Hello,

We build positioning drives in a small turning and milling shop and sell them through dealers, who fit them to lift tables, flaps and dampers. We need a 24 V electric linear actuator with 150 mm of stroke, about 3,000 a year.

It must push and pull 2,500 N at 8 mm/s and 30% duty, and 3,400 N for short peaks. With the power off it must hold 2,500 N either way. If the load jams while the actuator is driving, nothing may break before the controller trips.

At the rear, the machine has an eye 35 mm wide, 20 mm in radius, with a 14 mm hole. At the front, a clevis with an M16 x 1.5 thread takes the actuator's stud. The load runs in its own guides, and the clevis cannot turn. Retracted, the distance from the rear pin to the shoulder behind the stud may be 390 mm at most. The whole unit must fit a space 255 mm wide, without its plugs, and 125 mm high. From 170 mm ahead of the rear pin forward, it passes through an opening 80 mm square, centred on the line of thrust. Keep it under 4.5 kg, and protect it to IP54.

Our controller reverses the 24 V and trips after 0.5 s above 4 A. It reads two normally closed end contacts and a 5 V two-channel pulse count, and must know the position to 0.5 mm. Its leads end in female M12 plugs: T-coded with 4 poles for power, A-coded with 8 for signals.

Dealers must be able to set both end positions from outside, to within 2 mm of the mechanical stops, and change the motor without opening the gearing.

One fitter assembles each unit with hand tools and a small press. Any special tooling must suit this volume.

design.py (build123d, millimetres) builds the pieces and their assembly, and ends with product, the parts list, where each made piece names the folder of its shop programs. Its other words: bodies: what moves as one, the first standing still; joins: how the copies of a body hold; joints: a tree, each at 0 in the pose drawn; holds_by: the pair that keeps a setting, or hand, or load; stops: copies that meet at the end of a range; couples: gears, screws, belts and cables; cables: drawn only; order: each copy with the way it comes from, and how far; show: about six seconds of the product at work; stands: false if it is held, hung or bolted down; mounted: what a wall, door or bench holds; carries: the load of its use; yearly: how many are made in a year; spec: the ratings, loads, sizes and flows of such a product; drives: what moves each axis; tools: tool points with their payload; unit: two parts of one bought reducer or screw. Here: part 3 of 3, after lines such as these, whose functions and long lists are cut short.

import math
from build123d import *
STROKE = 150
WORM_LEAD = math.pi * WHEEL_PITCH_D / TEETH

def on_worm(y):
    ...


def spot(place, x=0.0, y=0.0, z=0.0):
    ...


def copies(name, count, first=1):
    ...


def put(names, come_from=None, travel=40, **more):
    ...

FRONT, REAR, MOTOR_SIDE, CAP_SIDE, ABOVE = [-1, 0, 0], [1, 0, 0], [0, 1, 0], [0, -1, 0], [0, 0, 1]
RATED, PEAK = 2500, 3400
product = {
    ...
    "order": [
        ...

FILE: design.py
        {"group": "cap", "steps": [put("End cap"), put("Grommet-4", [0, 0, -1], 10), put("Cable tie-4", in_place="tied"),
                                   put("Encoder board", MOTOR_SIDE), put(copies("Board screw", 3, 5), MOTOR_SIDE)]},  # the lead is plugged in first, and drawn back as the board goes in
        {"group": "lid", "steps": [
            put("Motor lid"), put(["Power socket", "Signal socket"], MOTOR_SIDE), put(copies("Socket nut", 2), CAP_SIDE), put("Terminal board", CAP_SIDE),
            put(copies("Board screw", 4), CAP_SIDE), put("Lid gasket", CAP_SIDE)]},
        *({"group": f"switch {k}", "steps": [put(f"Switch clamp-{k}"), put([f"Reed sensor-{k}", f"Clamp nut-{k}"], REAR)]} for k in (1, 2)),
        put("Gear housing"),
        put(["Needle cup", "Needles"], CAP_SIDE),
        put("Brake drum", FRONT, 80),
        put("@screw", FRONT, 90),  # at any angle: the drum's mouth leads the spring in
        put("Collar shim", FRONT, 310),
        put("@guard", FRONT, 310),  # the collar clamps the main bearing with 50 N m
        put("@worm", MOTOR_SIDE, 80, lead=WORM_LEAD, at=spot(on_worm(0))),
        put("Bearing spacer", MOTOR_SIDE, 20),
        put("Bore circlip", MOTOR_SIDE, 20),
        put("Cap carrier", CAP_SIDE),
        put("Cover gasket", MOTOR_SIDE, 10),
        put("@cover", MOTOR_SIDE),
        put("@motor", MOTOR_SIDE, 150),
        put("Cap gasket", CAP_SIDE),
        put("@cap", CAP_SIDE),
        put(copies("Spacer", 2), CAP_SIDE),
        put(copies("Spacer O-ring", 2), CAP_SIDE),
        put(copies("Tie washer", 2), CAP_SIDE),
        put(copies("Spring washer", 2), CAP_SIDE),
        put(copies("Tie screw", 2), CAP_SIDE, 100),  # 4 N m
        put("@switch 2", FRONT, 280),
        put("@switch 1", FRONT, 160),
        put(copies("Clamp washer", 2), MOTOR_SIDE, 15),
        put(copies("Clamp screw", 2), MOTOR_SIDE, 15),
        put("@lid", MOTOR_SIDE, 50),
        put(copies("Lid washer", 2), MOTOR_SIDE),
        put(copies("Lid screw", 2), MOTOR_SIDE, 50),
        put("Pivot pin", CAP_SIDE, 80),
        put(copies("R-clip", 2), ABOVE),
    ],
    "show": [{"move": {"stroke": STROKE}, "seconds": 3, "steady": True}, {"move": {"stroke": 0}, "seconds": 3, "steady": True}],
    "stands": False,
    "mounted": ["Gear housing-1"],  # it hangs between the pivot pin and the stud, and swings about the pin
    "spec": {
        "grams": 3700,
        "volts": 24, "watts": 132, "ip": 54,
        "mates": [["Stud adapter-1", "M16x1.5"]],
        "loads": [{"on": "Stud adapter-1", "newtons": RATED, "way": FRONT}],
        "work": [{"drive": "worm", "by": "motor", "out": "stroke", "travel": STROKE, "newtons": RATED, "rated": 320}],
    },
}
